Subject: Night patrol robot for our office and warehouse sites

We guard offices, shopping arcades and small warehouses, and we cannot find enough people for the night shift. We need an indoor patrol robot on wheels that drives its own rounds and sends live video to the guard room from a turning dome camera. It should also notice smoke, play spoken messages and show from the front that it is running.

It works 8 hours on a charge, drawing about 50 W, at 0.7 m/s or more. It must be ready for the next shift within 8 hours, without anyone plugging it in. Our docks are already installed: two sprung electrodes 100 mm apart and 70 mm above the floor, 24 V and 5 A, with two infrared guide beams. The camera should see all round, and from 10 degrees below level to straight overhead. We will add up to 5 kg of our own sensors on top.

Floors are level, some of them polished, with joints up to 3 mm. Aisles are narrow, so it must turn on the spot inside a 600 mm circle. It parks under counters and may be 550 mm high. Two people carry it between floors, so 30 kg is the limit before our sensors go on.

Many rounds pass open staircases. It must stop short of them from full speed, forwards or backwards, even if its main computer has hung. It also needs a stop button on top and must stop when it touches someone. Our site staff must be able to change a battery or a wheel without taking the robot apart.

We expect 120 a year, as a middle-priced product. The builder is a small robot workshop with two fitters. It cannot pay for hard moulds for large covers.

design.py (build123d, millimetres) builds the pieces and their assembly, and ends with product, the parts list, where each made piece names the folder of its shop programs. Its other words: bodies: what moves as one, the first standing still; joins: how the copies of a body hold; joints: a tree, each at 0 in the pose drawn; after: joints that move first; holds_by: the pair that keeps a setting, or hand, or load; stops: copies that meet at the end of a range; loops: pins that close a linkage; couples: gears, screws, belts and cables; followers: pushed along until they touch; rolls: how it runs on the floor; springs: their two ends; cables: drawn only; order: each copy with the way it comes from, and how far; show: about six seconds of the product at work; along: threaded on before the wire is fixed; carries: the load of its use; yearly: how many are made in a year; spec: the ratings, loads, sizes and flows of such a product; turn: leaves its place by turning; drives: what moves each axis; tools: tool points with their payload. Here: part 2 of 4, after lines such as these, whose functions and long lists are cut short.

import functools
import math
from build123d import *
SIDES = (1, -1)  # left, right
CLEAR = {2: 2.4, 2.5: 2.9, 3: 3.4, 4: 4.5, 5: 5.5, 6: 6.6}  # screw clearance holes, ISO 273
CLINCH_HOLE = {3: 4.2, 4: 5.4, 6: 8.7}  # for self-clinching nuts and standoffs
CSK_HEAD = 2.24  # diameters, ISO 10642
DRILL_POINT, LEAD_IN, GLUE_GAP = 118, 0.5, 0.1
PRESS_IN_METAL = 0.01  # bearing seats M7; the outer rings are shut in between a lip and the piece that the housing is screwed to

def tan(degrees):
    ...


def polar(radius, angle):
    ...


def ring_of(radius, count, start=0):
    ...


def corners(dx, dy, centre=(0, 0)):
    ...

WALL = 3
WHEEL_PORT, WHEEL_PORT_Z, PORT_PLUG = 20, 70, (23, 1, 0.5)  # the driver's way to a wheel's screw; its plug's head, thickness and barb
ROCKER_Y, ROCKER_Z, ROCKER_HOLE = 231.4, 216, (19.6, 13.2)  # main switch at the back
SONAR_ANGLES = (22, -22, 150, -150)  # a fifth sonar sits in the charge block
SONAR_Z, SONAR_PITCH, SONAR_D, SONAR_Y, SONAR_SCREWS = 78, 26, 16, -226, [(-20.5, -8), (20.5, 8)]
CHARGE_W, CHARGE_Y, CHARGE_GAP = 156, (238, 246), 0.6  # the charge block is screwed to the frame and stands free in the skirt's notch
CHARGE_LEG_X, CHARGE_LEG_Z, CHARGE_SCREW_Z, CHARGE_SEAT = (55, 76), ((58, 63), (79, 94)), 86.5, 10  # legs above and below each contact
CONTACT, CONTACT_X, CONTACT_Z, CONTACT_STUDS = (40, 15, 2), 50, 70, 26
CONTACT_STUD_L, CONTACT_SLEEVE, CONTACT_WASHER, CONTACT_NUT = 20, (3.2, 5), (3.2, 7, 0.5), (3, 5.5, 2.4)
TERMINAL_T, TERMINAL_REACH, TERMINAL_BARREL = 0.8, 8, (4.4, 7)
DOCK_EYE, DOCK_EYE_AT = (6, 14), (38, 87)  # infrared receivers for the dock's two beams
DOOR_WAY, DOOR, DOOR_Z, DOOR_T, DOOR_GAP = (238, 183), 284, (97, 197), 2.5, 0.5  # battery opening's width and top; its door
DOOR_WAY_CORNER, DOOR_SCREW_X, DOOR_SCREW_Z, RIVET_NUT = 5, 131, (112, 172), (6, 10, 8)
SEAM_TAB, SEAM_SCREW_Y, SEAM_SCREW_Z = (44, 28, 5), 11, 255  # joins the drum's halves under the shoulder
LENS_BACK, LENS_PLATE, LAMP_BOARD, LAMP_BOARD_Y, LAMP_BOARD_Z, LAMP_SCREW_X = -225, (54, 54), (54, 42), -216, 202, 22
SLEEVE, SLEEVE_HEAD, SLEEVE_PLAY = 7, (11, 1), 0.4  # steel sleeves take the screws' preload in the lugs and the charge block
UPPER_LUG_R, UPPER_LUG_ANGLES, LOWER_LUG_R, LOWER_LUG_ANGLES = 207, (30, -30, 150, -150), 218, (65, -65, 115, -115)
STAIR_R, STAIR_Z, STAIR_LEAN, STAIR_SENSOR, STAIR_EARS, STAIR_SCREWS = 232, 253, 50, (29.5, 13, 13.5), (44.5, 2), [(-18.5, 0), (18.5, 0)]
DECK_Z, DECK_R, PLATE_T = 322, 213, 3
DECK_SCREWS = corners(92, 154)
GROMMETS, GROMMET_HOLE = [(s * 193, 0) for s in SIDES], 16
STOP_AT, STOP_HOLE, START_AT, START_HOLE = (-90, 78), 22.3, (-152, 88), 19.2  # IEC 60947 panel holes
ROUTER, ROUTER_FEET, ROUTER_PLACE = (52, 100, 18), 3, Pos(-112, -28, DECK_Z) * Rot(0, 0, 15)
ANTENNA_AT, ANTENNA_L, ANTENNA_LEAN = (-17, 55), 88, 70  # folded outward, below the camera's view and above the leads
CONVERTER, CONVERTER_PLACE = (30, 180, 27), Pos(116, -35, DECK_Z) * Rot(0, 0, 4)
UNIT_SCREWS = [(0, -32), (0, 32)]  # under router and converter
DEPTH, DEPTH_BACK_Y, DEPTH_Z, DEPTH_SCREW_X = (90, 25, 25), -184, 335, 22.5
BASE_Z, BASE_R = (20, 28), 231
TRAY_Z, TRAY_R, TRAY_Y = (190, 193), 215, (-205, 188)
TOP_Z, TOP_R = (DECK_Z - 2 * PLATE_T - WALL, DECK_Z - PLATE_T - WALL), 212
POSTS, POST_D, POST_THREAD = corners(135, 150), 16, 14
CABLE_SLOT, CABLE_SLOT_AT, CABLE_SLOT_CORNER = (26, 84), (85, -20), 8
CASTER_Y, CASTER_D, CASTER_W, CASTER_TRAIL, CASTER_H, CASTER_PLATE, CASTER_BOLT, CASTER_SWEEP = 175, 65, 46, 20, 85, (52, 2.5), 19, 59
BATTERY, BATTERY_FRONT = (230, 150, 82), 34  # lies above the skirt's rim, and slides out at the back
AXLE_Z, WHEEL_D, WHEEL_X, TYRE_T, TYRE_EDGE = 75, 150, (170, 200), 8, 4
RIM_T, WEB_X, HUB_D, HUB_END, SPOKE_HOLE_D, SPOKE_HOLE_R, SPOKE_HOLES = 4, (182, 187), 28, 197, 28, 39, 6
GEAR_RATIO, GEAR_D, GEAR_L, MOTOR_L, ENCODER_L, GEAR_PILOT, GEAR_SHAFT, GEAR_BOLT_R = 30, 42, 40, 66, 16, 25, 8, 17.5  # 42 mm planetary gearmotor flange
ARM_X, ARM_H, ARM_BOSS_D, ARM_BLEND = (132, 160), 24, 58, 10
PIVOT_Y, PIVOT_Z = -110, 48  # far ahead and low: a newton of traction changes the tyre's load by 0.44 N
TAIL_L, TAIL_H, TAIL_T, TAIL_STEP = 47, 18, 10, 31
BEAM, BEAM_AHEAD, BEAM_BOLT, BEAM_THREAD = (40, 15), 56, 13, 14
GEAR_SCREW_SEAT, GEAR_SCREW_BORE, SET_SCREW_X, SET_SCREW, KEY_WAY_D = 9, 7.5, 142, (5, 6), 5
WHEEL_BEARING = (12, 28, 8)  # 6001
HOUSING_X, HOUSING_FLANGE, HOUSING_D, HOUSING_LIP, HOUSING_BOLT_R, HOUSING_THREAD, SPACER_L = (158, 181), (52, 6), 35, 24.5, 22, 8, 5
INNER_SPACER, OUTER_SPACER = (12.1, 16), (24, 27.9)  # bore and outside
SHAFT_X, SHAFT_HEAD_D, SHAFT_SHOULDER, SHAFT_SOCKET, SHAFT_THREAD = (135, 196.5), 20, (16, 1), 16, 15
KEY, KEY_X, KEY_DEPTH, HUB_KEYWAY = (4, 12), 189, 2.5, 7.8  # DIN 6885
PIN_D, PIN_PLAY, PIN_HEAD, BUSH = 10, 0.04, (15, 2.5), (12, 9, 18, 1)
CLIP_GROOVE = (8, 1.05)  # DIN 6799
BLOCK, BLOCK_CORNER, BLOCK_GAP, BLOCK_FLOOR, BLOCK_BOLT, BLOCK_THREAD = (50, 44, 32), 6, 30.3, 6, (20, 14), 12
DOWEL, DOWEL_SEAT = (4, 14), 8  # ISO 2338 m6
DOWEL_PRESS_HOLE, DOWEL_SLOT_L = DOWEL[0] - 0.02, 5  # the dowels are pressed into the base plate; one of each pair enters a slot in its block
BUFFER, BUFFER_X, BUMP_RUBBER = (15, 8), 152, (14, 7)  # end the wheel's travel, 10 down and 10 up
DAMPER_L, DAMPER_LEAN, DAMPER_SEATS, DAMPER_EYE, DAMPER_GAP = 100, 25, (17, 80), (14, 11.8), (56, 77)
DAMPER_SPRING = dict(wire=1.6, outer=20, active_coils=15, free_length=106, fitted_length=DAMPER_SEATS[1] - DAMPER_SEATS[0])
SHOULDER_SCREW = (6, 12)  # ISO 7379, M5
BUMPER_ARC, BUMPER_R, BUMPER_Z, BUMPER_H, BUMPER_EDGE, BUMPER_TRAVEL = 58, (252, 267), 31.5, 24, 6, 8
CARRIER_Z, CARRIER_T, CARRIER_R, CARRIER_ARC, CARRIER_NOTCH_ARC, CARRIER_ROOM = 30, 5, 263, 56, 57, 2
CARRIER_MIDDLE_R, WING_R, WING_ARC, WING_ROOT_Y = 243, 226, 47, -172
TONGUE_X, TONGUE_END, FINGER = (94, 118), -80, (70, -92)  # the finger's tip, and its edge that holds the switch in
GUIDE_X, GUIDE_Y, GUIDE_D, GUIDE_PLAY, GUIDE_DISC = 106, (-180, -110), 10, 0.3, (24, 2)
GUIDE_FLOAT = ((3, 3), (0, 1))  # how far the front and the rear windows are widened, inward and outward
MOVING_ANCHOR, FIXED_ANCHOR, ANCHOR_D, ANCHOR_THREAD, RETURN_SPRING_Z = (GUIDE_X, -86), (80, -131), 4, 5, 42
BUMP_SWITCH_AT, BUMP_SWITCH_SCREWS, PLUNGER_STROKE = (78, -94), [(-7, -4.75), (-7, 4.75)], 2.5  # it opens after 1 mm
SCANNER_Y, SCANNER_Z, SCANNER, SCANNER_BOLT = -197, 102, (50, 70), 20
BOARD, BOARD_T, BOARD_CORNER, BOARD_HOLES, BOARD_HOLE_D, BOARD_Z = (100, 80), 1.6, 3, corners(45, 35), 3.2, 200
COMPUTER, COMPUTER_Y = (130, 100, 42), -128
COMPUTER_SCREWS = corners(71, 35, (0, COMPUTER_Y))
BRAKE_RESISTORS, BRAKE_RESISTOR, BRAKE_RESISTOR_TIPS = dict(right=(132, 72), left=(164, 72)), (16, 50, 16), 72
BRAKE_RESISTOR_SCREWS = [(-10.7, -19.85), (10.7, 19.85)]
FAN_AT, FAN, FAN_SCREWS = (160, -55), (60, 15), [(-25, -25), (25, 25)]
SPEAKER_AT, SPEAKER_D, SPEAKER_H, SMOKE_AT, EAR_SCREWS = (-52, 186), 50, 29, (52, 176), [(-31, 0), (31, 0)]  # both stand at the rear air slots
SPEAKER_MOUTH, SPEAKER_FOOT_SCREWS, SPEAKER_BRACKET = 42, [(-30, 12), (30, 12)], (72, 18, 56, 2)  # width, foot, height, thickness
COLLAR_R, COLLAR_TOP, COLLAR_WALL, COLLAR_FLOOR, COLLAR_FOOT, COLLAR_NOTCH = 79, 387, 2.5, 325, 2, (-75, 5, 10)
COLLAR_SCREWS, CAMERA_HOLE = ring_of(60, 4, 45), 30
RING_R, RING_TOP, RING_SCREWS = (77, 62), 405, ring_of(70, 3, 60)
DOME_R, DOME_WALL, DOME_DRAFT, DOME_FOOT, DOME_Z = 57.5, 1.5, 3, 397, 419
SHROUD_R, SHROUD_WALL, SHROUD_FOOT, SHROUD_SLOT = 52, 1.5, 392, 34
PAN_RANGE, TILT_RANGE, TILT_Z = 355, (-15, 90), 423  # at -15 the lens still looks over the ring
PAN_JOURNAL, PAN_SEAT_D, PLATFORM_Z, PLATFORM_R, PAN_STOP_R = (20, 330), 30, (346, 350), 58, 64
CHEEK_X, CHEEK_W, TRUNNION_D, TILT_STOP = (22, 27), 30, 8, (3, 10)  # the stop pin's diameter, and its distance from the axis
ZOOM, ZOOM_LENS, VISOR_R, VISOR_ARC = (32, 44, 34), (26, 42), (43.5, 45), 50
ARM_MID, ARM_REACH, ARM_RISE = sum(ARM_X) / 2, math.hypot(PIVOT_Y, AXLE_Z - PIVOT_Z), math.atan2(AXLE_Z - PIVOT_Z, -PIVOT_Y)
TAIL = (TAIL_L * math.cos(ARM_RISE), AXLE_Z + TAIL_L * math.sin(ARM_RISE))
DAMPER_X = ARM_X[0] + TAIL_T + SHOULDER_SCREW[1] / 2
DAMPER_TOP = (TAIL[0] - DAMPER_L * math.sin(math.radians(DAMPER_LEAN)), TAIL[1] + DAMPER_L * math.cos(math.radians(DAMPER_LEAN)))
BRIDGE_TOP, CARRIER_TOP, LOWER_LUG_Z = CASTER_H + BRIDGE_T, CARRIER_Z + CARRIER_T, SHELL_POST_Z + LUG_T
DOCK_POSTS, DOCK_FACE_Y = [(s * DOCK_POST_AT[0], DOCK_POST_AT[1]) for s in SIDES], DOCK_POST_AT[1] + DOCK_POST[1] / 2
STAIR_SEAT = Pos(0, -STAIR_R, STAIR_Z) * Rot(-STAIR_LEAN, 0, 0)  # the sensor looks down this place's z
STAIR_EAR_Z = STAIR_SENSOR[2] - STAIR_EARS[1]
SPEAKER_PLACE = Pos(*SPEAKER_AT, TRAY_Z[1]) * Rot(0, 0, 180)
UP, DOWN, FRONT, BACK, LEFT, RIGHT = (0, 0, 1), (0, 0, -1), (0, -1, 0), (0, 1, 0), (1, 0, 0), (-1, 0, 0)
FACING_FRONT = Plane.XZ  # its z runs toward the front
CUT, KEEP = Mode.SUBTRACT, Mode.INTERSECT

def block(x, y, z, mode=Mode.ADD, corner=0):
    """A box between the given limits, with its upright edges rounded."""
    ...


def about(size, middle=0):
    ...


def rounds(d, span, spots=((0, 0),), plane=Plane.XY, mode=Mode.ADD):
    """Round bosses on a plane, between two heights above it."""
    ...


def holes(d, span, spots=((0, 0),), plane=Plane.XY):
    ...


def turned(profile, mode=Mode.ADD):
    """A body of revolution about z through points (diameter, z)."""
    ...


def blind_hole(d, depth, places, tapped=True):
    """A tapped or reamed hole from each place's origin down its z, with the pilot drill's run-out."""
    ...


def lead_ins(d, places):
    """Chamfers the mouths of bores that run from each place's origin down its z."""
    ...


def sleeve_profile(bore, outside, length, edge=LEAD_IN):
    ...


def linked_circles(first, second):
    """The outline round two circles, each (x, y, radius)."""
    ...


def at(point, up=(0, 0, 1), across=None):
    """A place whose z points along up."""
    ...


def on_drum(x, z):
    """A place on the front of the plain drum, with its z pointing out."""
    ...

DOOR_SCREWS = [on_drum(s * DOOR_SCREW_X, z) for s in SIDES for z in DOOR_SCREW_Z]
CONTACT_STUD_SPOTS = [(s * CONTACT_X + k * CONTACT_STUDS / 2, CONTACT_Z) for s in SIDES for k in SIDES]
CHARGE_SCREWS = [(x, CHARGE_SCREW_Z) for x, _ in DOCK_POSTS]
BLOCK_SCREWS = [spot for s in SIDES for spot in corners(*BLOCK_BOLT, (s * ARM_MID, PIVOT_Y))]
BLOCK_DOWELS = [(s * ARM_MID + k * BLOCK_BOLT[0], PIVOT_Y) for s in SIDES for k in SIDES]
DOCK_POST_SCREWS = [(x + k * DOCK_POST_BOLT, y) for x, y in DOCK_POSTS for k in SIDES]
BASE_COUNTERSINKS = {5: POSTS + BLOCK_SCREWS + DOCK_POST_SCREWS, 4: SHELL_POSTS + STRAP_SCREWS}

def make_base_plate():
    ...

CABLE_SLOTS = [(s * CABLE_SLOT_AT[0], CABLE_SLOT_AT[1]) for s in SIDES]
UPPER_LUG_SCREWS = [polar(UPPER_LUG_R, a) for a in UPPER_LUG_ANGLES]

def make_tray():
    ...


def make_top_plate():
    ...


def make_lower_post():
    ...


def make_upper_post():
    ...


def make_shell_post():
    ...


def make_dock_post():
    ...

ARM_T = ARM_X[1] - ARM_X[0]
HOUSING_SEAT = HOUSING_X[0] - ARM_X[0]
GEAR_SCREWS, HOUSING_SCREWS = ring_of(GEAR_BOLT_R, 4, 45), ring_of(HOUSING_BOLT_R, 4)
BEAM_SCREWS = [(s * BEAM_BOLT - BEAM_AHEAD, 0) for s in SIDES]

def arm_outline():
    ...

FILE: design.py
def make_swing_arm():
    """Symmetric about its own x, so that one piece serves both sides."""
    with BuildPart() as arm:
        extrude(arm_outline(), ARM_T)
        block((TAIL_STEP, 2 * TAIL_L), about(ARM_BOSS_D), (TAIL_T, ARM_T), CUT)
        holes(GEAR_PILOT, (0, ARM_T))
        holes(HOUSING_FLANGE[0], (HOUSING_SEAT, ARM_T))
        holes(CLEAR[4], (0, ARM_T), GEAR_SCREWS)
        holes(GEAR_SCREW_BORE, (GEAR_SCREW_SEAT, ARM_T), GEAR_SCREWS)
        blind_hole(4, HOUSING_THREAD, [Pos(x, y, HOUSING_SEAT) for x, y in HOUSING_SCREWS])
        holes(BUSH[0], (0, ARM_T), [(-ARM_REACH, 0)])
        lead_ins(BUSH[0], [Pos(-ARM_REACH, 0, ARM_T), at((-ARM_REACH, 0, 0), DOWN)])
        lead_ins(GEAR_PILOT, [at((0, 0, 0), DOWN)])
        lead_ins(HOUSING_FLANGE[0], [Pos(0, 0, ARM_T)])
        holes(5, (0, TAIL_T), [(TAIL_L, 0)])
        holes(CLEAR[6], (0, ARM_T), BEAM_SCREWS)
        holes(KEY_WAY_D, about(ARM_BOSS_D + 2), [(0, SET_SCREW_X - ARM_X[0])], Plane.XZ)  # the hex key's way to the set screws, from above and below
    return arm.part


def make_cross_beam():
    """Lies along x between the arms; the lower edges of its ends lead it in."""
    (wide, thick), end = BEAM, ARM_X[0]
    with BuildPart() as beam:
        block(about(2 * end), about(wide), about(thick))
        chamfer(beam.edges().filter_by(Axis.Y).group_by(Axis.Z)[0], LEAD_IN)
        blind_hole(6, BEAM_THREAD, [at((s * end, k * BEAM_BOLT, 0), (s, 0, 0)) for s in SIDES for k in SIDES])
    return beam.part


PIVOT_H, DOWEL_HOLE = PIVOT_Z - BASE_Z[1], DOWEL[0] + 0.03


def pivot_block_outline():
    with BuildSketch() as side:
        Rectangle(*BLOCK[1:], align=(Align.CENTER, Align.MIN))
        fillet(side.vertices().group_by(Axis.Y)[-1], BLOCK_CORNER)
    return side.sketch


def make_pivot_block():
    with BuildPart() as fork:
        extrude(Plane.YZ * pivot_block_outline(), BLOCK[0] / 2, both=True)
        with BuildSketch(Plane.XZ):
            half = [(BLOCK_GAP / 2, BLOCK_FLOOR), (BLOCK_GAP / 2, BLOCK[2] - 2 * LEAD_IN), (BLOCK_GAP / 2 + 2 * LEAD_IN, BLOCK[2])]
            Polygon(*half, *[(-x, z) for x, z in reversed(half)], align=None)
        extrude(amount=BLOCK[1], both=True, mode=CUT)
        holes(PIN_D, about(BLOCK[0]), [(0, PIVOT_H)], Plane.YZ)
        lead_ins(PIN_D, [at((s * BLOCK[0] / 2, 0, PIVOT_H), (s, 0, 0)) for s in SIDES])
        blind_hole(5, BLOCK_THREAD, [at((x, y, 0), DOWN) for x, y in corners(*BLOCK_BOLT)])
        blind_hole(DOWEL_HOLE, DOWEL_SEAT, [at((-BLOCK_BOLT[0], 0, 0), DOWN)], tapped=False)
        with BuildSketch(), Locations((BLOCK_BOLT[0], 0)):
            SlotOverall(DOWEL_SLOT_L, DOWEL_HOLE)
        extrude(amount=DOWEL_SEAT, mode=CUT)
    return fork.part


PIN_L, PIN_GROOVE_Z = BLOCK[0] + 4, -BLOCK[0] - 0.1


def make_pivot_pin():
    d, (head, high) = PIN_D - PIN_PLAY, PIN_HEAD
    with BuildPart() as pin:
        turned([(0, high), (head - 2 * LEAD_IN, high), (head, high - LEAD_IN), (head, 0), (d, 0), (d, PIN_GROOVE_Z), (CLIP_GROOVE[0], PIN_GROOVE_Z),
                (CLIP_GROOVE[0], PIN_GROOVE_Z - CLIP_GROOVE[1]), (d, PIN_GROOVE_Z - CLIP_GROOVE[1]), (d, LEAD_IN - PIN_L), (d - 2 * LEAD_IN, -PIN_L), (0, -PIN_L)])
    return pin.part


HOUSING_L, HOUSING_BORE_L, HOUSING_PILOT = HOUSING_X[1] - HOUSING_X[0], 2 * WHEEL_BEARING[2] + SPACER_L, HOUSING_FLANGE[0] - 0.04


def cartridge_profile(flange, thick, d, length, bore, deep, lip):
    """A flanged bearing housing, bored from the flange's side down to a lip."""
    e = LEAD_IN
    return [(bore + 2 * e, 0), (flange - 2 * e, 0), (flange, e), (flange, thick), (d, thick), (d, length - e), (d - 2 * e, length),
            (lip, length), (lip, deep), (bore, deep), (bore, e)]


def make_bearing_housing():
    with BuildPart() as housing:
        turned(cartridge_profile(HOUSING_PILOT, HOUSING_FLANGE[1], HOUSING_D, HOUSING_L, WHEEL_BEARING[1] - PRESS_IN_METAL, HOUSING_BORE_L, HOUSING_LIP))
        holes(CLEAR[4], (0, HOUSING_FLANGE[1]), HOUSING_SCREWS)
    return housing.part


def make_inner_spacer():
    with BuildPart() as spacer:
        turned(sleeve_profile(*INNER_SPACER, SPACER_L, 0.3))
    return spacer.part


def make_outer_spacer():
    with BuildPart() as spacer:
        turned(sleeve_profile(*OUTER_SPACER, SPACER_L, 0.3))
    return spacer.part


SHAFT_L, SHAFT_SEAT = SHAFT_X[1] - SHAFT_X[0], HOUSING_X[0] - SHAFT_X[0]
SHAFT_HEAD_L = SHAFT_SEAT - SHAFT_SHOULDER[1]


def make_wheel_shaft():
    d, e = WHEEL_BEARING[0], LEAD_IN
    with BuildPart() as shaft:
        turned([(0, 0), (SHAFT_HEAD_D - 2 * e, 0), (SHAFT_HEAD_D, e), (SHAFT_HEAD_D, SHAFT_HEAD_L), (SHAFT_SHOULDER[0], SHAFT_HEAD_L),
                (SHAFT_SHOULDER[0], SHAFT_SEAT), (d, SHAFT_SEAT), (d, SHAFT_L - e), (d - 2 * e, SHAFT_L), (0, SHAFT_L)])
        blind_hole(GEAR_SHAFT, SHAFT_SOCKET, [at((0, 0, 0), (0, 0, -1))], tapped=False)
        turned([(0, 0), (GEAR_SHAFT + 2 * e, 0), (GEAR_SHAFT, e), (0, e)], CUT)
        blind_hole(5, SHAFT_THREAD, [at((0, 0, SHAFT_L))])
        for plane in (Plane.XZ, Plane.YZ):
            holes(SET_SCREW[0], (-SHAFT_HEAD_D, 0), [(0, SET_SCREW_X - SHAFT_X[0])], plane)
        with BuildSketch(Plane.YZ.offset(d / 2 - KEY_DEPTH)):
            with Locations((0, KEY_X - SHAFT_X[0])):
                SlotOverall(KEY[1], KEY[0], rotation=90)
        extrude(amount=d, mode=CUT)
    return shaft.part


WHEEL_W, RIM_D = WHEEL_X[1] - WHEEL_X[0], WHEEL_D - 2 * TYRE_T
WEB_Z, HUB_TOP, HUB_BORE = [x - WHEEL_X[0] for x in WEB_X], HUB_END - WHEEL_X[0], WHEEL_BEARING[0] + 0.02
SPOKE_SPOTS = ring_of(SPOKE_HOLE_R, SPOKE_HOLES)


def make_wheel_hub():
    well, e = RIM_D - 2 * RIM_T, LEAD_IN
    with BuildPart() as hub:
        turned([(well, 0), (RIM_D, 0), (RIM_D, WHEEL_W), (well, WHEEL_W), (well, WEB_Z[1]), (HUB_D, WEB_Z[1]), (HUB_D, HUB_TOP), (HUB_BORE, HUB_TOP),
                (HUB_BORE, WEB_Z[0] + e), (HUB_BORE + 2 * e, WEB_Z[0]), (well, WEB_Z[0])])
        holes(SPOKE_HOLE_D, WEB_Z, SPOKE_SPOTS)
        block((0, HUB_KEYWAY), about(KEY[0]), (0, WHEEL_W), CUT)
    return hub.part


def make_tyre():
    with BuildPart() as tyre:
        rounds(WHEEL_D, (0, WHEEL_W))
        fillet(tyre.edges().filter_by(GeomType.CIRCLE), TYRE_EDGE)
        holes(RIM_D, (0, WHEEL_W))
    return tyre.part


def coil(wire, outer, fitted_length, **_):
    with BuildPart() as spring:
        rounds(outer, (0, fitted_length))
        holes(outer - 2 * wire, (0, fitted_length))
    return spring.part


def make_damper_spring():
    return coil(**DAMPER_SPRING)


# Bumper

def anchor_eyes(side):
    """Where a return spring hooks on the base and on the carrier."""
    return [Vector(side * x, y, RETURN_SPRING_Z) for x, y in (FIXED_ANCHOR, MOVING_ANCHOR)]


ANCHOR_SPAN = (anchor_eyes(1)[1] - anchor_eyes(1)[0]).length
BUMPER_SPRING = dict(wire=0.8, outer=8, active_coils=20, free_length=29, fitted_length=round(ANCHOR_SPAN - ANCHOR_D, 1))


def make_bumper_spring():
    return coil(**BUMPER_SPRING)


def sector(inner, outer, half_angle):
    with BuildSketch() as plan:
        with BuildLine():
            for radius in (inner, outer):
                ThreePointArc(*[polar(radius, a) for a in (-half_angle, 0, half_angle)])
            for a in (-half_angle, half_angle):
                Line(polar(inner, a), polar(outer, a))
        make_face()
    return plan.sketch


def carrier_outline():
    """A crescent with deep wings and two tongues, each with two windows for the posts and a finger for its switch."""
    inner, outer = TONGUE_X
    on_arc = lambda radius, x: (x, -math.sqrt(radius ** 2 - x ** 2))
    root, heel, tip = on_arc(WING_R, math.sqrt(WING_R ** 2 - WING_ROOT_Y ** 2)), polar(WING_R, WING_ARC), polar(BUMPER_R[0], CARRIER_ARC - 1.5)
    with BuildSketch() as plan:
        with BuildLine():
            RadiusArc((0, -CARRIER_MIDDLE_R), on_arc(CARRIER_MIDDLE_R, inner), -CARRIER_MIDDLE_R)
            Polyline(on_arc(CARRIER_MIDDLE_R, inner), (inner, FINGER[1]), FINGER, (FINGER[0], TONGUE_END), (outer, TONGUE_END), (outer, WING_ROOT_Y), root, heel, tip,
                     polar(BUMPER_R[0], CARRIER_ARC), polar(CARRIER_R, CARRIER_ARC))
            RadiusArc(polar(CARRIER_R, CARRIER_ARC), (0, -CARRIER_R), CARRIER_R)
            mirror(about=Plane.YZ)
        make_face()
        for (x, y), radius in ((on_arc(CARRIER_MIDDLE_R, inner), 8), ((outer, WING_ROOT_Y), 5), ((inner, FINGER[1]), 2.5)):
            fillet([plan.vertices().sort_by_distance((s * x, y, 0))[0] for s in SIDES], radius)
        for s in SIDES:
            for y, (inward, outward) in zip(GUIDE_Y, GUIDE_FLOAT):
                with Locations((s * (GUIDE_X + (outward - inward) / 2), y - BUMPER_TRAVEL / 2)):
                    RectangleRounded(GUIDE_D + inward + outward, GUIDE_D + BUMPER_TRAVEL, (GUIDE_D - GUIDE_PLAY) / 2, mode=CUT)
    return plan.sketch


def make_bumper_carrier():
    with BuildPart() as carrier:
        with BuildSketch(Plane.XY.offset(CARRIER_Z)):
            add(carrier_outline())
        extrude(amount=CARRIER_T)
        holes(4, (CARRIER_Z, CARRIER_TOP), [(s * MOVING_ANCHOR[0], MOVING_ANCHOR[1]) for s in SIDES])
    return carrier.part


def bumper_body():
    with BuildPart() as body:
        with BuildSketch(Plane.XY.offset(BUMPER_Z - BUMPER_H / 2)) as plan:
            add(sector(*BUMPER_R, BUMPER_ARC))
            fillet([v for v in plan.vertices() if math.hypot(v.X, v.Y) > BUMPER_R[1] - 1], BUMPER_EDGE + 2)
        extrude(amount=BUMPER_H)
        flats = body.faces().filter_by(Axis.Z)
        fillet([e for e in flats.edges() if math.hypot(e.center().X, e.center().Y) > BUMPER_R[0] + 1], BUMPER_EDGE)
    return body.part


def bumper_groove():
    with BuildPart() as groove:
        with BuildSketch(Plane.XY.offset(CARRIER_Z - GLUE_GAP)):
            add(sector(BUMPER_R[0] - 1, CARRIER_R + GLUE_GAP, CARRIER_ARC + 0.1))
        extrude(amount=CARRIER_T + 2 * GLUE_GAP)
    return groove.part


def make_bumper_rubber():
    with BuildPart() as rubber:
        add(bumper_body())
        add(bumper_groove(), mode=CUT)
    return rubber.part


GUIDE_H = CARRIER_TOP - BASE_Z[1] + GUIDE_PLAY + GUIDE_DISC[1]


def make_bumper_post():
    """Screwed tight to the base plate, flange up; the carrier slides between that flange and a disc."""
    d = GUIDE_D - GUIDE_PLAY
    with BuildPart() as guide:
        turned([(CLEAR[5], 0), (GUIDE_DISC[0], 0), (GUIDE_DISC[0], GUIDE_DISC[1]), (d, GUIDE_DISC[1]), (d, GUIDE_H - 0.3), (d - 0.6, GUIDE_H), (CLEAR[5], GUIDE_H)])
    return guide.part


def make_bumper_disc():
    with BuildPart() as disc:
        rounds(GUIDE_DISC[0], (0, GUIDE_DISC[1]))
        holes(GUIDE_D, (0, GUIDE_DISC[1]))
    return disc.part


# Circuit boards, bare

def bare_board(size, spots, d):
    with BuildPart() as board:
        block(about(size[0]), about(size[1]), (0, BOARD_T), corner=BOARD_CORNER)
        holes(d, (0, BOARD_T), spots)
    return board.part


LAMP_BOARD_HOLES, LAMP_BOARD_HOLE_D = [(s * LAMP_SCREW_X, 0) for s in SIDES], 2.7


def make_power_board():
    return bare_board(BOARD, BOARD_HOLES, BOARD_HOLE_D)


def make_drive_board():
    return bare_board(BOARD, BOARD_HOLES, BOARD_HOLE_D)


def make_sensor_board():
    return bare_board(BOARD, BOARD_HOLES, BOARD_HOLE_D)


def make_lamp_board():
    return bare_board(LAMP_BOARD, LAMP_BOARD_HOLES, LAMP_BOARD_HOLE_D)


# Dome camera: one bought unit. Its steppers, belts, circuit and spiral flat cable are not drawn

PAN_STOP_ARC = (360 - PAN_RANGE) / 4


def make_collar():
    """The cast housing, which sheds the camera's heat to the air and the deck."""
    inside, foot = COLLAR_R - COLLAR_WALL, COLLAR_R - COLLAR_FOOT
    with BuildPart() as collar:
        turned([(0, DECK_Z), (2 * foot - 2, DECK_Z), (2 * foot - 2, DECK_Z + 1.5), (2 * COLLAR_R - 2, DECK_Z + 1.5), (2 * COLLAR_R, DECK_Z + 2.5),
                (2 * COLLAR_R, COLLAR_TOP - 1), (2 * COLLAR_R - 2, COLLAR_TOP), (2 * inside, COLLAR_TOP), (2 * inside, COLLAR_FLOOR + 1),
                (2 * inside - 2, COLLAR_FLOOR), (0, COLLAR_FLOOR)])
        rounds(11, (DECK_Z, DECK_Z + 10), COLLAR_SCREWS)
        holes(4, (DECK_Z, DECK_Z + 8), COLLAR_SCREWS)
        with BuildSketch(Plane.XY.offset(COLLAR_TOP - 14)):
            with PolarLocations(math.hypot(*RING_SCREWS[0]) + 2, len(RING_SCREWS), -30):
                RectangleRounded(11, 8, 2)
        extrude(amount=14)
        holes(3, (COLLAR_TOP - 10, COLLAR_TOP), RING_SCREWS)
        rounds(PAN_SEAT_D, (COLLAR_FLOOR, PLATFORM_Z[0]))
        holes(PAN_JOURNAL[0] + 0.05, (PAN_JOURNAL[1], PLATFORM_Z[0]))
        with BuildSketch(Plane.XY.offset(COLLAR_FLOOR)):
            add(sector(PAN_STOP_R - 3, inside + 1, PAN_STOP_ARC), rotation=180)  # the pan's stop
        extrude(amount=PLATFORM_Z[1] - COLLAR_FLOOR)
        with BuildSketch(Plane.XY.offset(DECK_Z)):
            with Locations(polar(COLLAR_R, COLLAR_NOTCH[0])):
                Rectangle(COLLAR_NOTCH[1], 4 * COLLAR_WALL, rotation=COLLAR_NOTCH[0])  # side exit of its own network lead
        extrude(amount=COLLAR_NOTCH[2], mode=CUT)
    return collar.part


def dome_radius(z, inset=0):
    """The radius of the dome's conical foot."""
    return (DOME_R - inset) / math.cos(math.radians(DOME_DRAFT)) + (DOME_Z - z) * tan(DOME_DRAFT)


def dome_body(inset=0, over=0):
    low = DOME_FOOT - over
    with BuildPart() as body:
        with BuildSketch(Plane.XZ):
            with BuildLine():
                crown = CenterArc((0, DOME_Z), DOME_R - inset, DOME_DRAFT, 90 - DOME_DRAFT)
                Polyline(crown @ 1, (0, low), (dome_radius(low, inset), low), crown @ 0)
            make_face()
        revolve(axis=Axis.Z)
    return body.part


def make_dome():
    with BuildPart() as dome:
        add(dome_body())
        add(dome_body(DOME_WALL, 1), mode=CUT)
    return dome.part


RING_SCREW_Z = COLLAR_TOP + 2.5


def make_dome_ring():
    seat = lambda z: (2 * dome_radius(z), z)
    with BuildPart() as ring:
        turned([(2 * RING_R[0], COLLAR_TOP), (2 * RING_R[0], COLLAR_TOP + 1.5), (2 * RING_R[1], RING_TOP - 1), (2 * RING_R[1] - 3, RING_TOP), seat(RING_TOP),
                seat(DOME_FOOT), (2 * RING_R[1] + 3, DOME_FOOT), (2 * RING_R[0] - 8, COLLAR_TOP)])
        rounds(8, (COLLAR_TOP, COLLAR_TOP + 5), RING_SCREWS)
        holes(CLEAR[3], (COLLAR_TOP, RING_TOP), RING_SCREWS)
        holes(6, (RING_SCREW_Z, RING_TOP), RING_SCREWS)
    return ring.part


def make_yoke():
    """The panning platform; its lug meets the collar's stop at both ends of the range."""
    pin, radius = TILT_STOP
    with BuildPart() as yoke:
        rounds(PAN_JOURNAL[0], (PAN_JOURNAL[1] + 1, PLATFORM_Z[0]))
        rounds(2 * PLATFORM_R, PLATFORM_Z)
        with BuildSketch(Plane.XY.offset(PLATFORM_Z[0])):
            add(sector(PLATFORM_R - 1, PAN_STOP_R + 3, PAN_STOP_ARC))
        extrude(amount=PLATFORM_Z[1] - PLATFORM_Z[0])
        for s in SIDES:
            block((s * CHEEK_X[0], s * CHEEK_X[1]), about(CHEEK_W), (PLATFORM_Z[1], TILT_Z))
            rounds(CHEEK_W, (s * CHEEK_X[0], s * CHEEK_X[1]), [(0, TILT_Z)], Plane.YZ)
            rounds(6, (s * CHEEK_X[1], s * (SHROUD_R - SHROUD_WALL - 0.1)), [(0, SHROUD_FOOT + 5)], Plane.YZ)  # carries the shroud
        holes(TRUNNION_D + 0.05, about(2 * CHEEK_X[1]), [(0, TILT_Z)], Plane.YZ)
        with BuildSketch(Plane.YZ.offset(CHEEK_X[0])):
            with Locations((0, TILT_Z)):
                SlotArc(Edge.make_three_point_arc(*[polar(radius, -a) for a in (TILT_RANGE[0], 0, TILT_RANGE[1])]), pin + 0.04)  # the tilt's stops
        extrude(amount=CHEEK_X[1] - CHEEK_X[0], mode=CUT)
    return yoke.part


def make_zoom_block():
    """The tilting camera behind its spherical visor; the origin is where pan and tilt cross."""
    with BuildPart() as zoom:
        Sphere(VISOR_R[1])
        extrude(Plane.YZ * sector(1, 2 * VISOR_R[1], VISOR_ARC).rotate(Axis.Z, -90), CHEEK_X[0] - 1, both=True, mode=KEEP)
        Sphere(VISOR_R[0], mode=CUT)
        block(*[about(size) for size in ZOOM])
        rounds(ZOOM_LENS[0], (0, ZOOM_LENS[1]), plane=FACING_FRONT)
        holes(ZOOM_LENS[0] - 6, (ZOOM_LENS[1] - 2, VISOR_R[1]), plane=FACING_FRONT)
        rounds(CHEEK_W, about(2 * CHEEK_X[0] - 0.1), plane=Plane.YZ)
        rounds(TRUNNION_D, about(2 * CHEEK_X[1]), plane=Plane.YZ)
        rounds(TILT_STOP[0], (0, CHEEK_X[1]), [(0, -TILT_STOP[1])], Plane.YZ)
    return zoom.part


def make_shroud():
    """The black inner ball, slotted for the lens from below the horizon to past the zenith."""
    with BuildPart() as shroud:
        with BuildSketch(Plane.XZ):
            with BuildLine():
                outer, inner = [CenterArc((0, DOME_Z), r, 0, 90) for r in (SHROUD_R, SHROUD_R - SHROUD_WALL)]
                Line(outer @ 1, inner @ 1)
                Polyline(outer @ 0, (SHROUD_R, SHROUD_FOOT), (SHROUD_R - SHROUD_WALL, SHROUD_FOOT), inner @ 0)
            make_face()
        revolve(axis=Axis.Z)
        block(about(SHROUD_SLOT), (-SHROUD_R - 10, SHROUD_SLOT / 2), (SHROUD_FOOT + 3, DOME_Z + SHROUD_R), CUT, corner=8)
    return shroud.part


# Bought fasteners and machine elements

def shank(d, length, top=0):
    return [(d, top), (d, 0.12 * d - length), (0.76 * d, -length), (0, -length)]


def hex_socket(across, top, deep):
    with BuildSketch(Plane.XY.offset(top - deep)) as plan:
        RegularPolygon(across / 2, 6, major_radius=False)
    extrude(plan.sketch, deep, mode=CUT)


def make_cap_screw(d, length):
    head = {2: 3.8, 2.5: 4.5, 3: 5.5, 4: 7, 5: 8.5, 6: 10}[d]
    with BuildPart() as screw:
        turned([(0, d), (0.9 * head, d), (head, 0.9 * d), (head, 0), *shank(d, length)])
        hex_socket(0.78 * d, d, 0.55 * d)
    return screw.part


def make_button_screw(d, length):
    head, high = {3: 5.7, 4: 7.6, 5: 9.5, 6: 10.5}[d], 0.55 * d
    with BuildPart() as screw:
        turned([(0, high), (0.45 * head, high), (0.9 * head, 0.4 * high), (head, 0.15 * high), (head, 0), *shank(d, length)])
        hex_socket(0.62 * d, high, 0.7 * high)
    return screw.part


def make_countersunk_screw(d, length):
    with BuildPart() as screw:
        turned([(0, 0), (CSK_HEAD * d, 0), *shank(d, length, (1 - CSK_HEAD) * d / 2)])
        hex_socket(0.6 * d, 0, 0.44 * d)
    return screw.part


def make_tapping_screw(d, length):
    head, high = 1.9 * d, 0.83 * d
    with BuildPart() as screw:
        turned([(0, high), (0.65 * head, high), (head, 0.55 * high), (head, 0), (d, 0), (d, 0.8 * d - length), (0.2 * d, -length), (0, -length)])
        for arms in ((d, 0.2 * d), (0.2 * d, d)):
            block(about(arms[0]), about(arms[1]), (high / 2, high), CUT)
    return screw.part


def make_set_screw(d, length):
    with BuildPart() as screw:
        turned([(0, 0), *shank(d, length)])
        hex_socket(d / 2, 0, 0.5 * d)
    return screw.part


def make_shoulder_screw():
    d, length = SHOULDER_SCREW
    with BuildPart() as screw:
        turned([(0, 4.5), (9.4, 4.5), (10, 4.2), (10, 0), (d, 0), (d, -length), *shank(5, length + 9.5, -length)])
        hex_socket(3, 4.5, 2.5)
    return screw.part


def make_ring(bore, outside, span):
    """Washers, spacers, inserts, studs, standoffs, magnets and bearing rings."""
    with BuildPart() as ring:
        rounds(outside, span)
        if bore:
            holes(bore, span)
    return ring.part


def make_bearing_ring(bearing, outer):
    bore, outside, width = bearing
    race = bore + 0.32 * (outside - bore)
    return make_ring(*((race + 0.1, outside) if outer else (bore, race)), (0, width))


def make_nut(d, across, high):
    with BuildPart() as nut:
        with BuildSketch():
            RegularPolygon(across / 2, 6, major_radius=False)
            Circle(d / 2, mode=CUT)
        extrude(amount=high)
    return nut.part


def make_lock_nut():
    with BuildPart() as nut:
        add(make_nut(5, 8, 4.7))
        turned([(5, 4.7), (7.5, 4.7), (6.4, 6.2), (5, 6.2)])
    return nut.part


def make_clinch_nut(d, outside, high):
    with BuildPart() as nut:
        turned([(d, high), (outside, high), (outside, 0), (CLINCH_HOLE[d], 0), (CLINCH_HOLE[d], -0.9), (d, -0.9)])
    return nut.part


def make_rivet_nut():
    # Its bulge behind the wall is not drawn
    d, length, head = RIVET_NUT
    with BuildPart() as nut:
        turned([(4, DOOR_GAP), (head, DOOR_GAP), (head, 0.05), (d, 0.05), (d, -length), (4, -length)])
    return nut.part


def make_sleeve(length):
    """A headed compression limiter, as long as the plastic is thick; the origin is under its head."""
    head, thick = SLEEVE_HEAD
    with BuildPart() as sleeve:
        turned([(CLEAR[4], thick), (head, thick), (head, 0), (SLEEVE, 0), (SLEEVE, -length), (CLEAR[4], -length)])
    return sleeve.part


def make_port_plug():
    (head, thick, barb), d = PORT_PLUG, WHEEL_PORT - 0.2
    with BuildPart() as plug:
        turned([(0, thick), (head - 2, thick), (head, 0.3), (head, 0), (d, 0), (d, -WALL - 0.4), (WHEEL_PORT + 2 * barb, -WALL - 0.6), (d - 1, -WALL - 4),
                (d - 2, -WALL - 4), (d - 2, 0), (0, 0)])
        for slit in ((head, 2), (2, head)):
            block(about(slit[0]), about(slit[1]), (-WALL - 4, -0.5), CUT)
    return plug.part


def make_e_clip():
    with BuildPart() as clip:
        add(make_ring(CLIP_GROOVE[0], 16, (0, 1)))
        block((0, 8), about(0.86 * CLIP_GROOVE[0]), (0, 1), CUT)
    return clip.part


def make_bush():
    outside, length, flange, thick = BUSH
    with BuildPart() as bush:
        turned([(PIN_D, thick), (flange, thick), (flange, 0), (outside, 0), (outside, LEAD_IN - length), (outside - 2 * LEAD_IN, -length), (PIN_D, -length)])
    return bush.part


def make_key():
    with BuildPart() as key:
        with BuildSketch(Plane.YZ):
            SlotOverall(KEY[1], KEY[0], rotation=90)
        extrude(amount=KEY[0])
    return key.part


def make_buffer():
    with BuildPart() as buffer:
        turned([(0, BUFFER[1]), (BUFFER[0], BUFFER[1]), (BUFFER[0], 0), *shank(4, 6)])
    return buffer.part


def make_spring_post(foot_z):
    eye = RETURN_SPRING_Z - foot_z
    with BuildPart() as anchor:
        add(make_nut(1, 7, 2.5))
        turned([(0, eye + 4), (ANCHOR_D, eye + 4), *shank(4, ANCHOR_THREAD)])
        holes(1.6, about(2 * ANCHOR_D), [(0, eye)], Plane.XZ)
    return anchor.part


def make_grommet():
    with BuildPart() as grommet:
        turned([(11, 1), (13, 2), (GROMMET_HOLE + 3, 2), (GROMMET_HOLE + 5, 1), (GROMMET_HOLE + 5, 0), (GROMMET_HOLE, 0), (GROMMET_HOLE, -PLATE_T),
                (GROMMET_HOLE + 1.6, -PLATE_T), (GROMMET_HOLE - 1, -PLATE_T - 3), (GROMMET_HOLE - 2, -PLATE_T - 10), (11, -PLATE_T - 10)])
        block((0, GROMMET_HOLE), about(0.3), about(30), CUT)  # slit, so that it goes round leads whose plugs have passed the bare hole
    return grommet.part


def make_edge_strip():
    """Lines a cable slot of the tray."""
    with BuildPart() as strip:
        for grow, z, mode in ((2, (-1, PLATE_T + 1), Mode.ADD), (3, (0, PLATE_T), CUT), (0, (0, PLATE_T), Mode.ADD), (-1, (-1, PLATE_T + 1), CUT)):
            block(about(CABLE_SLOT[0] + 2 * grow), about(CABLE_SLOT[1] + 2 * grow), z, mode, CABLE_SLOT_CORNER + grow)
    return strip.part


# Bought drive units; the gearmotor's origin is its mounting face

MOTOR_FRONT, MOTOR_BACK = -GEAR_L, -GEAR_L - MOTOR_L


def make_gearbox():
    with BuildPart() as case:
        turned([(8.1, 2), (GEAR_PILOT - 0.6, 2), (GEAR_PILOT - 0.02, 1.7), (GEAR_PILOT - 0.02, 0), (GEAR_D, 0), (GEAR_D, MOTOR_FRONT), (34, MOTOR_FRONT), (34, -12), (8.1, -12)])
        holes(4, (-9, 0), GEAR_SCREWS)
    return case.part


def make_gearbox_output():
    with BuildPart() as carrier:
        turned([(0, -24), (32, -24), (32, -12.2), (GEAR_SHAFT - 0.02, -12.2), (GEAR_SHAFT - 0.02, 16.5), (GEAR_SHAFT - 1, 17), (0, 17)])
        block(about(GEAR_SHAFT), (GEAR_SHAFT / 2 - 1, GEAR_SHAFT), (4, 17), CUT)
    return carrier.part


def make_motor_case():
    with BuildPart() as case:
        rounds(GEAR_D, (MOTOR_BACK, MOTOR_FRONT))
        holes(30, (MOTOR_BACK + 3, MOTOR_FRONT - 3))
        holes(5.05, (MOTOR_BACK, MOTOR_FRONT))
        block((-24, -18), about(12), (MOTOR_BACK + 2, MOTOR_BACK + 10))  # socket
    return case.part

def make_motor_rotor():
    with BuildPart() as rotor:
        rounds(5, (MOTOR_BACK - 10, MOTOR_FRONT + 15))
        rounds(10, (MOTOR_FRONT + 0.2, MOTOR_FRONT + 15.8))  # sun pinion
        rounds(29, (MOTOR_BACK + 16, MOTOR_FRONT - 10))  # armature
        rounds(13, (MOTOR_BACK + 3.2, MOTOR_BACK + 16))  # commutator
        rounds(16, (MOTOR_BACK - 10, MOTOR_BACK - 6))  # encoder magnet
    return rotor.part


def make_encoder():
    with BuildPart() as cap:
        rounds(GEAR_D - 4, (MOTOR_BACK - ENCODER_L, MOTOR_BACK))
        holes(GEAR_D - 8, (MOTOR_BACK - ENCODER_L + 2, MOTOR_BACK))
        block((-22, -17), about(12), (MOTOR_BACK - 11, MOTOR_BACK - 5))  # socket
    return cap.part


def damper_eye(z):
    rounds(DAMPER_EYE[0], about(DAMPER_EYE[1]), [(0, z)], Plane.YZ)
    holes(SHOULDER_SCREW[0] + 0.05, about(DAMPER_EYE[1]), [(0, z)], Plane.YZ)


def make_damper_body():
    seat = -DAMPER_SEATS[0]
    with BuildPart() as body:
        turned([(0, -5), (9, -5), (9, seat + 3), (24, seat + 3), (24, seat), (15, seat), (15, -DAMPER_GAP[0]), (4.05, -DAMPER_GAP[0]), (4.05, -12), (0, -12)])
        damper_eye(0)
    return body.part


def make_damper_rod():
    return make_ring(0, 4, (-DAMPER_SEATS[1] - 8, -29))


def make_damper_foot():
    seat = -DAMPER_SEATS[1]
    with BuildPart() as foot:
        turned([(4, -DAMPER_GAP[1]), (15, -DAMPER_GAP[1]), (15, seat), (24, seat), (24, seat - 3), (9, seat - 3), (9, 5 - DAMPER_L), (0, 5 - DAMPER_L), (0, seat - 10), (4, seat - 10)])
        damper_eye(-DAMPER_L)
    return foot.part


CASTER_RACE_Z = CASTER_H - 8


def make_caster_plate():
    with BuildPart() as plate:
        block(about(CASTER_PLATE[0]), about(CASTER_PLATE[0]), (CASTER_H - CASTER_PLATE[1], CASTER_H), corner=5)
        rounds(38, (CASTER_RACE_Z, CASTER_H))
        holes(10.1, (CASTER_RACE_Z, CASTER_RACE_Z + 3))
        holes(16, (CASTER_RACE_Z + 3, CASTER_H))
        holes(CLEAR[5], (CASTER_RACE_Z, CASTER_H), corners(CASTER_BOLT, CASTER_BOLT))
    return plate.part


def make_caster_fork():
    with BuildPart() as fork:
        extrude(Plane.YZ * linked_circles((0, CASTER_RACE_Z - 16, 14), (CASTER_TRAIL, CASTER_D / 2, 11)), 6, both=True)
        turned([(0, CASTER_RACE_Z - 8), (38, CASTER_RACE_Z - 8), (38, CASTER_RACE_Z), (10, CASTER_RACE_Z), (10, CASTER_RACE_Z + 3.1),
                (15, CASTER_RACE_Z + 3.1), (15, CASTER_H - 2), (0, CASTER_H - 2)])
        holes(8.1, about(12), [(CASTER_TRAIL, CASTER_D / 2)], Plane.YZ)
    return fork.part


def make_caster_wheels():
    with BuildPart() as wheels:
        for s in SIDES:
            rounds(CASTER_D, (s * 6.2, s * CASTER_W / 2), plane=Plane.YZ)
        fillet(wheels.edges().filter_by(GeomType.CIRCLE), 3)
        for s in SIDES:
            holes(CASTER_D - 18, (s * (CASTER_W / 2 - 3), s * CASTER_W / 2), plane=Plane.YZ)
        rounds(8, about(CASTER_W - 2), plane=Plane.YZ)
    return wheels.part


# Bought electrics

def make_battery():
    with BuildPart() as pack:
        block(about(BATTERY[0]), about(BATTERY[1]), (0, BATTERY[2]))
        fillet(pack.edges(), 4)
        block((-80, -60), (BATTERY[1] / 2, BATTERY[1] / 2 + 8), (BATTERY[2] - 25, BATTERY[2] - 15))  # XT60 socket
        block((60, 82), (BATTERY[1] / 2, BATTERY[1] / 2 + 10), (BATTERY[2] - 25, BATTERY[2] - 15), corner=1)  # cap of the blade fuse
    return pack.part


def make_scanner():
    side, high = SCANNER
    with BuildPart() as scanner:
        block(about(side), about(side), (0, high / 2), corner=4)
        turned([(0, high / 2), (side - 4, high / 2), (side - 4, high / 2 + 4), (side - 10, high / 2 + 4), (side - 7, high - 12), (side - 6, high - 12),
                (side - 6, high - 2), (side - 10, high), (0, high)])
        holes(3, (0, 7), corners(SCANNER_BOLT, SCANNER_BOLT))
    return scanner.part


def make_sonar():
    with BuildPart() as sonar:
        block(about(45), about(20), (-BOARD_T, 0))
        cans = [(s * SONAR_PITCH / 2, 0) for s in SIDES]
        rounds(SONAR_D, (0, 10), cans)
        holes(SONAR_D - 3, (8, 10), cans)
        block(about(12), about(6), (-8, -BOARD_T))  # socket
        holes(CLEAR[2], (-BOARD_T, 0), SONAR_SCREWS)
    return sonar.part


def make_stair_sensor():
    """Looks down its z; the origin is the middle of its lenses."""
    wide, high, deep = STAIR_SENSOR
    with BuildPart() as sensor:
        block(about(wide), about(high), (0, deep))
        block(about(STAIR_EARS[0]), about(7.5), (STAIR_EAR_Z, deep), corner=3)
        block(about(10), about(6), (deep, deep + 4))  # socket
        holes(8, (0, 0.5), [(-10, 0), (10, 0)])
        holes(CLEAR[3], (STAIR_EAR_Z, deep), STAIR_SCREWS)
    return sensor.part


def make_ring_terminal():
    """Its barrel is bent up along the stud."""
    (d, long), barrel = TERMINAL_BARREL, [(TERMINAL_REACH, 0)]
    with BuildPart() as terminal:
        extrude(linked_circles((0, 0, CONTACT_WASHER[1] / 2), (TERMINAL_REACH, 0, d / 2 + 0.3)), TERMINAL_T, UP)
        rounds(d, (0, long), barrel)
        holes(2.6, (2, long), barrel)
        holes(CONTACT_WASHER[0], (0, TERMINAL_T))
    return terminal.part


def make_brake_resistor():
    wide, long, high = BRAKE_RESISTOR
    with BuildPart() as resistor:
        block(about(wide), about(long), (0, high))
        with Locations((0, 0, high)), GridLocations(3, 0, 5, 1):
            Box(1.4, long, 3, mode=CUT)  # ribs
        for x, y in BRAKE_RESISTOR_SCREWS:
            block(about(7.6, x), about(10, y), (0, 2))
        holes(3.2, (0, 2), BRAKE_RESISTOR_SCREWS)
        rounds(2.5, about(BRAKE_RESISTOR_TIPS), [(0, high / 2)], Plane.XZ)  # solder tags
    return resistor.part


def make_dock_receiver():
    with BuildPart() as eye:
        rounds(DOCK_EYE[0], (-DOCK_EYE[1], 0))
        fillet(eye.faces().sort_by(Axis.Z)[-1].edges(), 1.5)
    return eye.part


PLUNGER_Z, PLUNGER_OUT = BUMPER_Z - BASE_Z[1], FINGER[1] - BUMP_SWITCH_AT[1]  # as the finger holds it in


def make_bump_switch():
    with BuildPart() as switch:
        block((-10, 0), about(20), (0, 6.4))
        holes(3.1, (-7, 0), [(0, PLUNGER_Z)], Plane.YZ)
        holes(CLEAR[2], (0, 6.4), BUMP_SWITCH_SCREWS)
    return switch.part


def make_bump_plunger():
    with BuildPart() as plunger:
        rounds(3, (-5, PLUNGER_OUT), [(0, PLUNGER_Z)], Plane.YZ)
        fillet(plunger.faces().sort_by(Axis.X)[-1].edges(), 1.4)
    return plunger.part


PORTS = dict(supply=(-52, 16), speaker=(-38, 16), depth=(-22, 16), sensor=(18, 22), drive=(18, 10), router=(35, 16), scanner=(53, 16))  # the middle stays free


def make_computer():
    wide, deep, high = COMPUTER
    with BuildPart() as computer:
        block(about(wide + 24), about(deep - 10), (0, 2), corner=4)
        block(about(wide), about(deep), (0, high), corner=4)
        with Locations((0, 0, high)), GridLocations(8, 0, 15, 1):
            Box(4.5, deep, 16, mode=CUT)  # cooling fins
        for x, z in PORTS.values():
            block(about(11, x), (deep / 2 - 2, deep / 2), about(9, z), CUT)
        holes(CLEAR[3], (0, 2), [(x, y - COMPUTER_Y) for x, y in COMPUTER_SCREWS])
    return computer.part


def make_fan():
    side, high = FAN
    with BuildPart() as fan:
        block(about(side), about(side), (0, high), corner=4)
        holes(side - 3, (0, high))
        holes(CLEAR[3], (0, high), corners(*FAN_SCREWS[1]))
        rounds(24, (0, high - 1))
        block(about(side), about(3), (0, 2))
        for k in range(7):
            with Locations(Rot(0, 0, k * 360 / 7) * Pos(18, 0, 8) * Rot(35, 0, 0)):
                Box(16, 14, 1)
    return fan.part


def eared_can(d, high):
    block(about(2 * EAR_SCREWS[1][0] + 9), about(10), (0, 2), corner=4)
    rounds(d, (0, high))
    holes(CLEAR[3], (0, 2), EAR_SCREWS)


def make_speaker():
    with BuildPart() as speaker:
        eared_can(SPEAKER_D, 8)
        turned([(0, 8), (SPEAKER_D - 6, 8), (30, 14), (30, 22), (0, 22)])
        turned([(0, 0), (SPEAKER_MOUTH, 0), (14, 7), (0, 5)], CUT)
    return speaker.part


def make_smoke_sensor():
    with BuildPart() as sensor:
        eared_can(44, 24)
        with Locations((0, 0, 14)), PolarLocations(21, 12):
            Box(8, 5, 12, mode=CUT)
    return sensor.part


def make_main_switch():
    wide, high = ROCKER_HOLE[0] - 0.6, ROCKER_HOLE[1] - 0.4
    with BuildPart() as switch:
        block(about(21), about(15), (0, 2), corner=1)
        block(about(wide), about(high), (-12, 0), corner=1)
        block(about(wide + 1.6), about(5), (-WALL - 2.5, -WALL - 0.8))  # snap barbs
        with BuildSketch(Plane.XZ):
            Polygon((-8, 2), (8, 2), (8, 5), (0, 3), (-8, 3), align=None)
        extrude(amount=5, both=True)
        for s in SIDES:
            block(about(0.8, s * 4), about(4.8), (-17, -12))
    return switch.part


def make_stop_body():
    with BuildPart() as body:
        turned([(14.1, 10), (26, 10), (30, 4), (30, 0), (22, 0), (22, -40), (0, -40), (0, -4), (14.1, -4)])
    return body.part


def make_stop_mushroom():
    with BuildPart() as head:
        turned([(0, 0), (14, 0), (14, 15), (40, 15), (40, 25), (0, 25)])
        fillet(head.faces().sort_by(Axis.Z)[-1].edges(), 7)
    return head.part


def make_start_body():
    with BuildPart() as body:
        turned([(12.1, 3), (22, 3), (24, 1.5), (24, 0), (19, 0), (19, -30), (0, -30), (0, -6), (12.1, -6)])
    return body.part


def make_start_cap():
    with BuildPart() as cap:
        turned([(0, -4), (12, -4), (12, 5), (21, 5), (21, 12), (0, 12)])
        fillet(cap.faces().sort_by(Axis.Z)[-1].edges(), 2)
    return cap.part


PORT_PANEL = (-ROUTER[0] / 2, -ROUTER[0] / 2 + 6), about(ROUTER[1] - 6), (ROUTER_FEET, ROUTER_FEET + ROUTER[2] - 2.5)


def make_router():
    wide, long, high = ROUTER
    with BuildPart() as router:
        block(about(wide), about(long), (ROUTER_FEET, ROUTER_FEET + high), corner=3)
        fillet(router.faces().sort_by(Axis.Z)[-1].edges(), 1.5)
        block(*PORT_PANEL, CUT)
        rounds(18, (0, ROUTER_FEET), UNIT_SCREWS)
        holes(3, (0, 8), UNIT_SCREWS)
    return router.part


def make_router_ports():
    with BuildPart() as panel:
        block(*PORT_PANEL)
        for y in (-32, -12, 8, 30):
            block((PORT_PANEL[0][0], PORT_PANEL[0][0] + 4), about(12, y), about(9, ROUTER_FEET + 8), CUT)
    return panel.part


def make_antenna():
    """The origin is the knuckle behind the router."""
    with BuildPart() as antenna:
        turned([(0, -6), (10, -6), (10, 22), (8, 24), (7.5, 30), (5.5, ANTENNA_L - 2), (3, ANTENNA_L), (0, ANTENNA_L)])
        rounds(9, (0, ANTENNA_AT[1] - ROUTER[1] / 2), plane=FACING_FRONT)
        holes(4, (4, 5), [(0, 17)], FACING_FRONT)  # the rivet of its hinge, which is drawn rigid
    return antenna.part


def make_converter():
    wide, long, high = CONVERTER
    with BuildPart() as converter:
        block(about(wide), about(long), (0, high))
        fillet(converter.edges().filter_by(Axis.Y), 2.5)
        for s in SIDES:
            block(about(wide - 4), (s * (long / 2 - 0.6), s * long / 2), (2, high - 2), CUT)  # end plates
        holes(3, (0, 8), UNIT_SCREWS)
    return converter.part


def make_depth_camera():
    """The origin is the middle of its back."""
    wide, deep, high = DEPTH
    with BuildPart() as camera:
        with BuildSketch(FACING_FRONT):
            RectangleRounded(wide, high, 7)
        extrude(amount=deep)
        fillet(camera.faces().sort_by(Axis.Y)[0].edges(), 1.5)
        holes(9, (deep - 1.5, deep), [(x, 0) for x in (-33, -18, 17, 32)], FACING_FRONT)  # colour, infrared and projector windows
        holes(3, (0, 5), [(s * DEPTH_SCREW_X, 0) for s in SIDES], FACING_FRONT)
    return camera.part


USB_PLUG_L = 30


def make_usb_plug():
    with BuildPart() as plug:
        turned([(0, 0), (6, 0), (6, 2), (10, 2), (10, 17), (5, USB_PLUG_L), (0, USB_PLUG_L)])
    return plug.part


# Places

ARM_WAY, ARM_UP = Vector(0, math.cos(ARM_RISE), math.sin(ARM_RISE)), Vector(0, -math.sin(ARM_RISE), math.cos(ARM_RISE))


def standing(spots, z, up=UP):
    return [at((x, y, z), up) for x, y in spots]


def axial(side, x, y=0, z=AXLE_Z):
    """On a line parallel to the axle: z points outward and x back along the swing arm."""
    return at((side * x, y, z), (side, 0, 0), ARM_WAY)


def both(x, y=0, z=AXLE_Z):
    return [axial(s, x, y, z) for s in SIDES]


def within(places, spots, z=0, turn=Rot()):
    return [place * Pos(x, y, z) * turn for place in places for x, y in spots]


FLIP, ROUND = Rot(0, 180, 0), Rot(0, 0, 180)
DAMPER_WAY = Vector(0, DAMPER_TOP[0] - TAIL[0], DAMPER_TOP[1] - TAIL[1]).normalized()
DAMPERS = [at((s * DAMPER_X, *DAMPER_TOP), DAMPER_WAY, LEFT) for s in SIDES]
SET_SCREW_SEATS = [at((0, GEAR_SHAFT / 2 - 1 + SET_SCREW[1], 0), BACK), at((-GEAR_SHAFT / 2 - SET_SCREW[1], 0, 0), RIGHT)]  # on the flat, and square to it
MOTORS = [axial(s, ARM_X[0]) * Rot(0, 0, -90 * s) for s in SIDES]  # with their sockets up
BEAM_PLACE = at(Vector(0, 0, AXLE_Z) - ARM_WAY * BEAM_AHEAD, ARM_UP, LEFT)
CHARGE_SEATS = [at((x, DOCK_FACE_Y + CHARGE_SEAT, z), BACK) for x, z in CHARGE_SCREWS]
STUD_SEATS = [at((x, CHARGE_Y[0], z), FRONT) for x, z in CONTACT_STUD_SPOTS]
# A brass sleeve takes each stud's first nut. On the inner studs the terminal and a wave washer lie between that nut and a second.
TERMINALS = [at((s * (CONTACT_X - CONTACT_STUDS / 2), CHARGE_Y[0] - CONTACT_WASHER[2] - CONTACT_NUT[2], CONTACT_Z), FRONT, (s, 0, 0)) for s in SIDES]
CASTERS = [Pos(0, -CASTER_Y), Pos(0, CASTER_Y)]
BEARING_X = (HOUSING_X[0], HOUSING_X[0] + WHEEL_BEARING[2] + SPACER_L)
PODS = [Rot(0, 0, a) for a in SONAR_ANGLES]
SONARS = [pod * at((0, SONAR_Y, SONAR_Z), FRONT, LEFT) for pod in PODS + [ROUND]]
STAIR_PLACES = [Rot(0, 0, a) * STAIR_SEAT for a in UPPER_LUG_ANGLES]
DOOR_PLACES = [ROUND * place for place in DOOR_SCREWS]
SPEAKER_SEAT = SPEAKER_PLACE * at((0, SPEAKER_BRACKET[3], SPEAKER_H), BACK, RIGHT)
SEAM_SCREW_X = -on_drum(SEAM_SCREW_Y - 2.7, SEAM_SCREW_Z).position.Y  # where the head's edge meets the wall
SEAM_SCREWS = [at((s * SEAM_SCREW_X, k * SEAM_SCREW_Y, SEAM_SCREW_Z), (s, 0, 0)) for s in SIDES for k in SIDES]
LAMP_PLACE = at((0, LAMP_BOARD_Y + BOARD_T, LAMP_BOARD_Z), FRONT, LEFT)
DEPTH_PLACE, USB_PLUG_AT = Pos(0, DEPTH_BACK_Y, DEPTH_Z), Vector(-DEPTH[0] / 2, DEPTH_BACK_Y - 9, DEPTH_Z - 5)
STOP_PLACE, START_PLACE = Pos(*STOP_AT, DECK_Z), Pos(*START_AT, DECK_Z)
UNDER_DECK = DECK_Z - PLATE_T


def raised(places, z):
    return [place * Pos(0, 0, z) for place in places]


def copies(places, piece):
    return [place * piece for place in places]


def return_spring_ends(side):
    fixed, moving = anchor_eyes(side)
    way = (moving - fixed).normalized()
    return fixed + way * ANCHOR_D / 2, moving - way * ANCHOR_D / 2, way


def spring_posts(spot, z):
    return [at((s * spot[0], spot[1], z), UP, return_spring_ends(s)[2]) for s in SIDES]


if __name__ == "__main__":
    assembly = Compound(children=[
        Location() * make_base_plate(),  # Base plate-1
        *copies(standing(POSTS, BASE_Z[1]), make_lower_post()),  # Lower post
        *copies(standing(POSTS, BASE_Z[0], DOWN), make_countersunk_screw(5, 16)),  # Post foot screw
        *copies(standing(POSTS, TRAY_Z[1] + 11), make_ring(0, 5, (-25, 0))),  # Post stud
        *copies(standing(POSTS, TRAY_Z[1]), make_upper_post()),  # Upper post
        *copies(standing(POSTS, TOP_Z[1]), make_button_screw(5, 12)),  # Post head screw
        Location() * make_tray(),  # Tray-1
        Location() * make_top_plate(),  # Top plate-1
        *copies(standing(DECK_SCREWS, TOP_Z[0], DOWN), make_clinch_nut(6, 11, 4)),  # Deck nut
        *copies(standing(UPPER_LUG_SCREWS, TRAY_Z[0], DOWN), make_clinch_nut(4, 7.9, 2)),  # Lug nut
        *copies(standing(BASE_COUNTERSINKS[4], BASE_Z[1]), make_shell_post()),  # Shell post
        *copies(standing(BASE_COUNTERSINKS[4], BASE_Z[0], DOWN), make_countersunk_screw(4, 14)),  # Shell post screw
        *copies([Pos(x, y, TRAY_Z[0]) for x, y in CABLE_SLOTS], make_edge_strip()),  # Edge strip
        *copies([Pos(x, y, BASE_Z[1]) for x, y in DOCK_POSTS], make_dock_post()),  # Dock post
        *copies(standing(DOCK_POST_SCREWS, BASE_Z[0], DOWN), make_countersunk_screw(5, 20)),  # Dock post screw

        *copies([Pos(s * ARM_MID, PIVOT_Y, BASE_Z[1]) for s in SIDES], make_pivot_block()),  # Pivot block
        *copies(standing(BLOCK_SCREWS, BASE_Z[0], DOWN), make_countersunk_screw(5, 16)),  # Block screw
        *copies(standing(BLOCK_DOWELS, BASE_Z[0] + 1), make_ring(0, DOWEL[0], (0, DOWEL[1]))),  # Block dowel
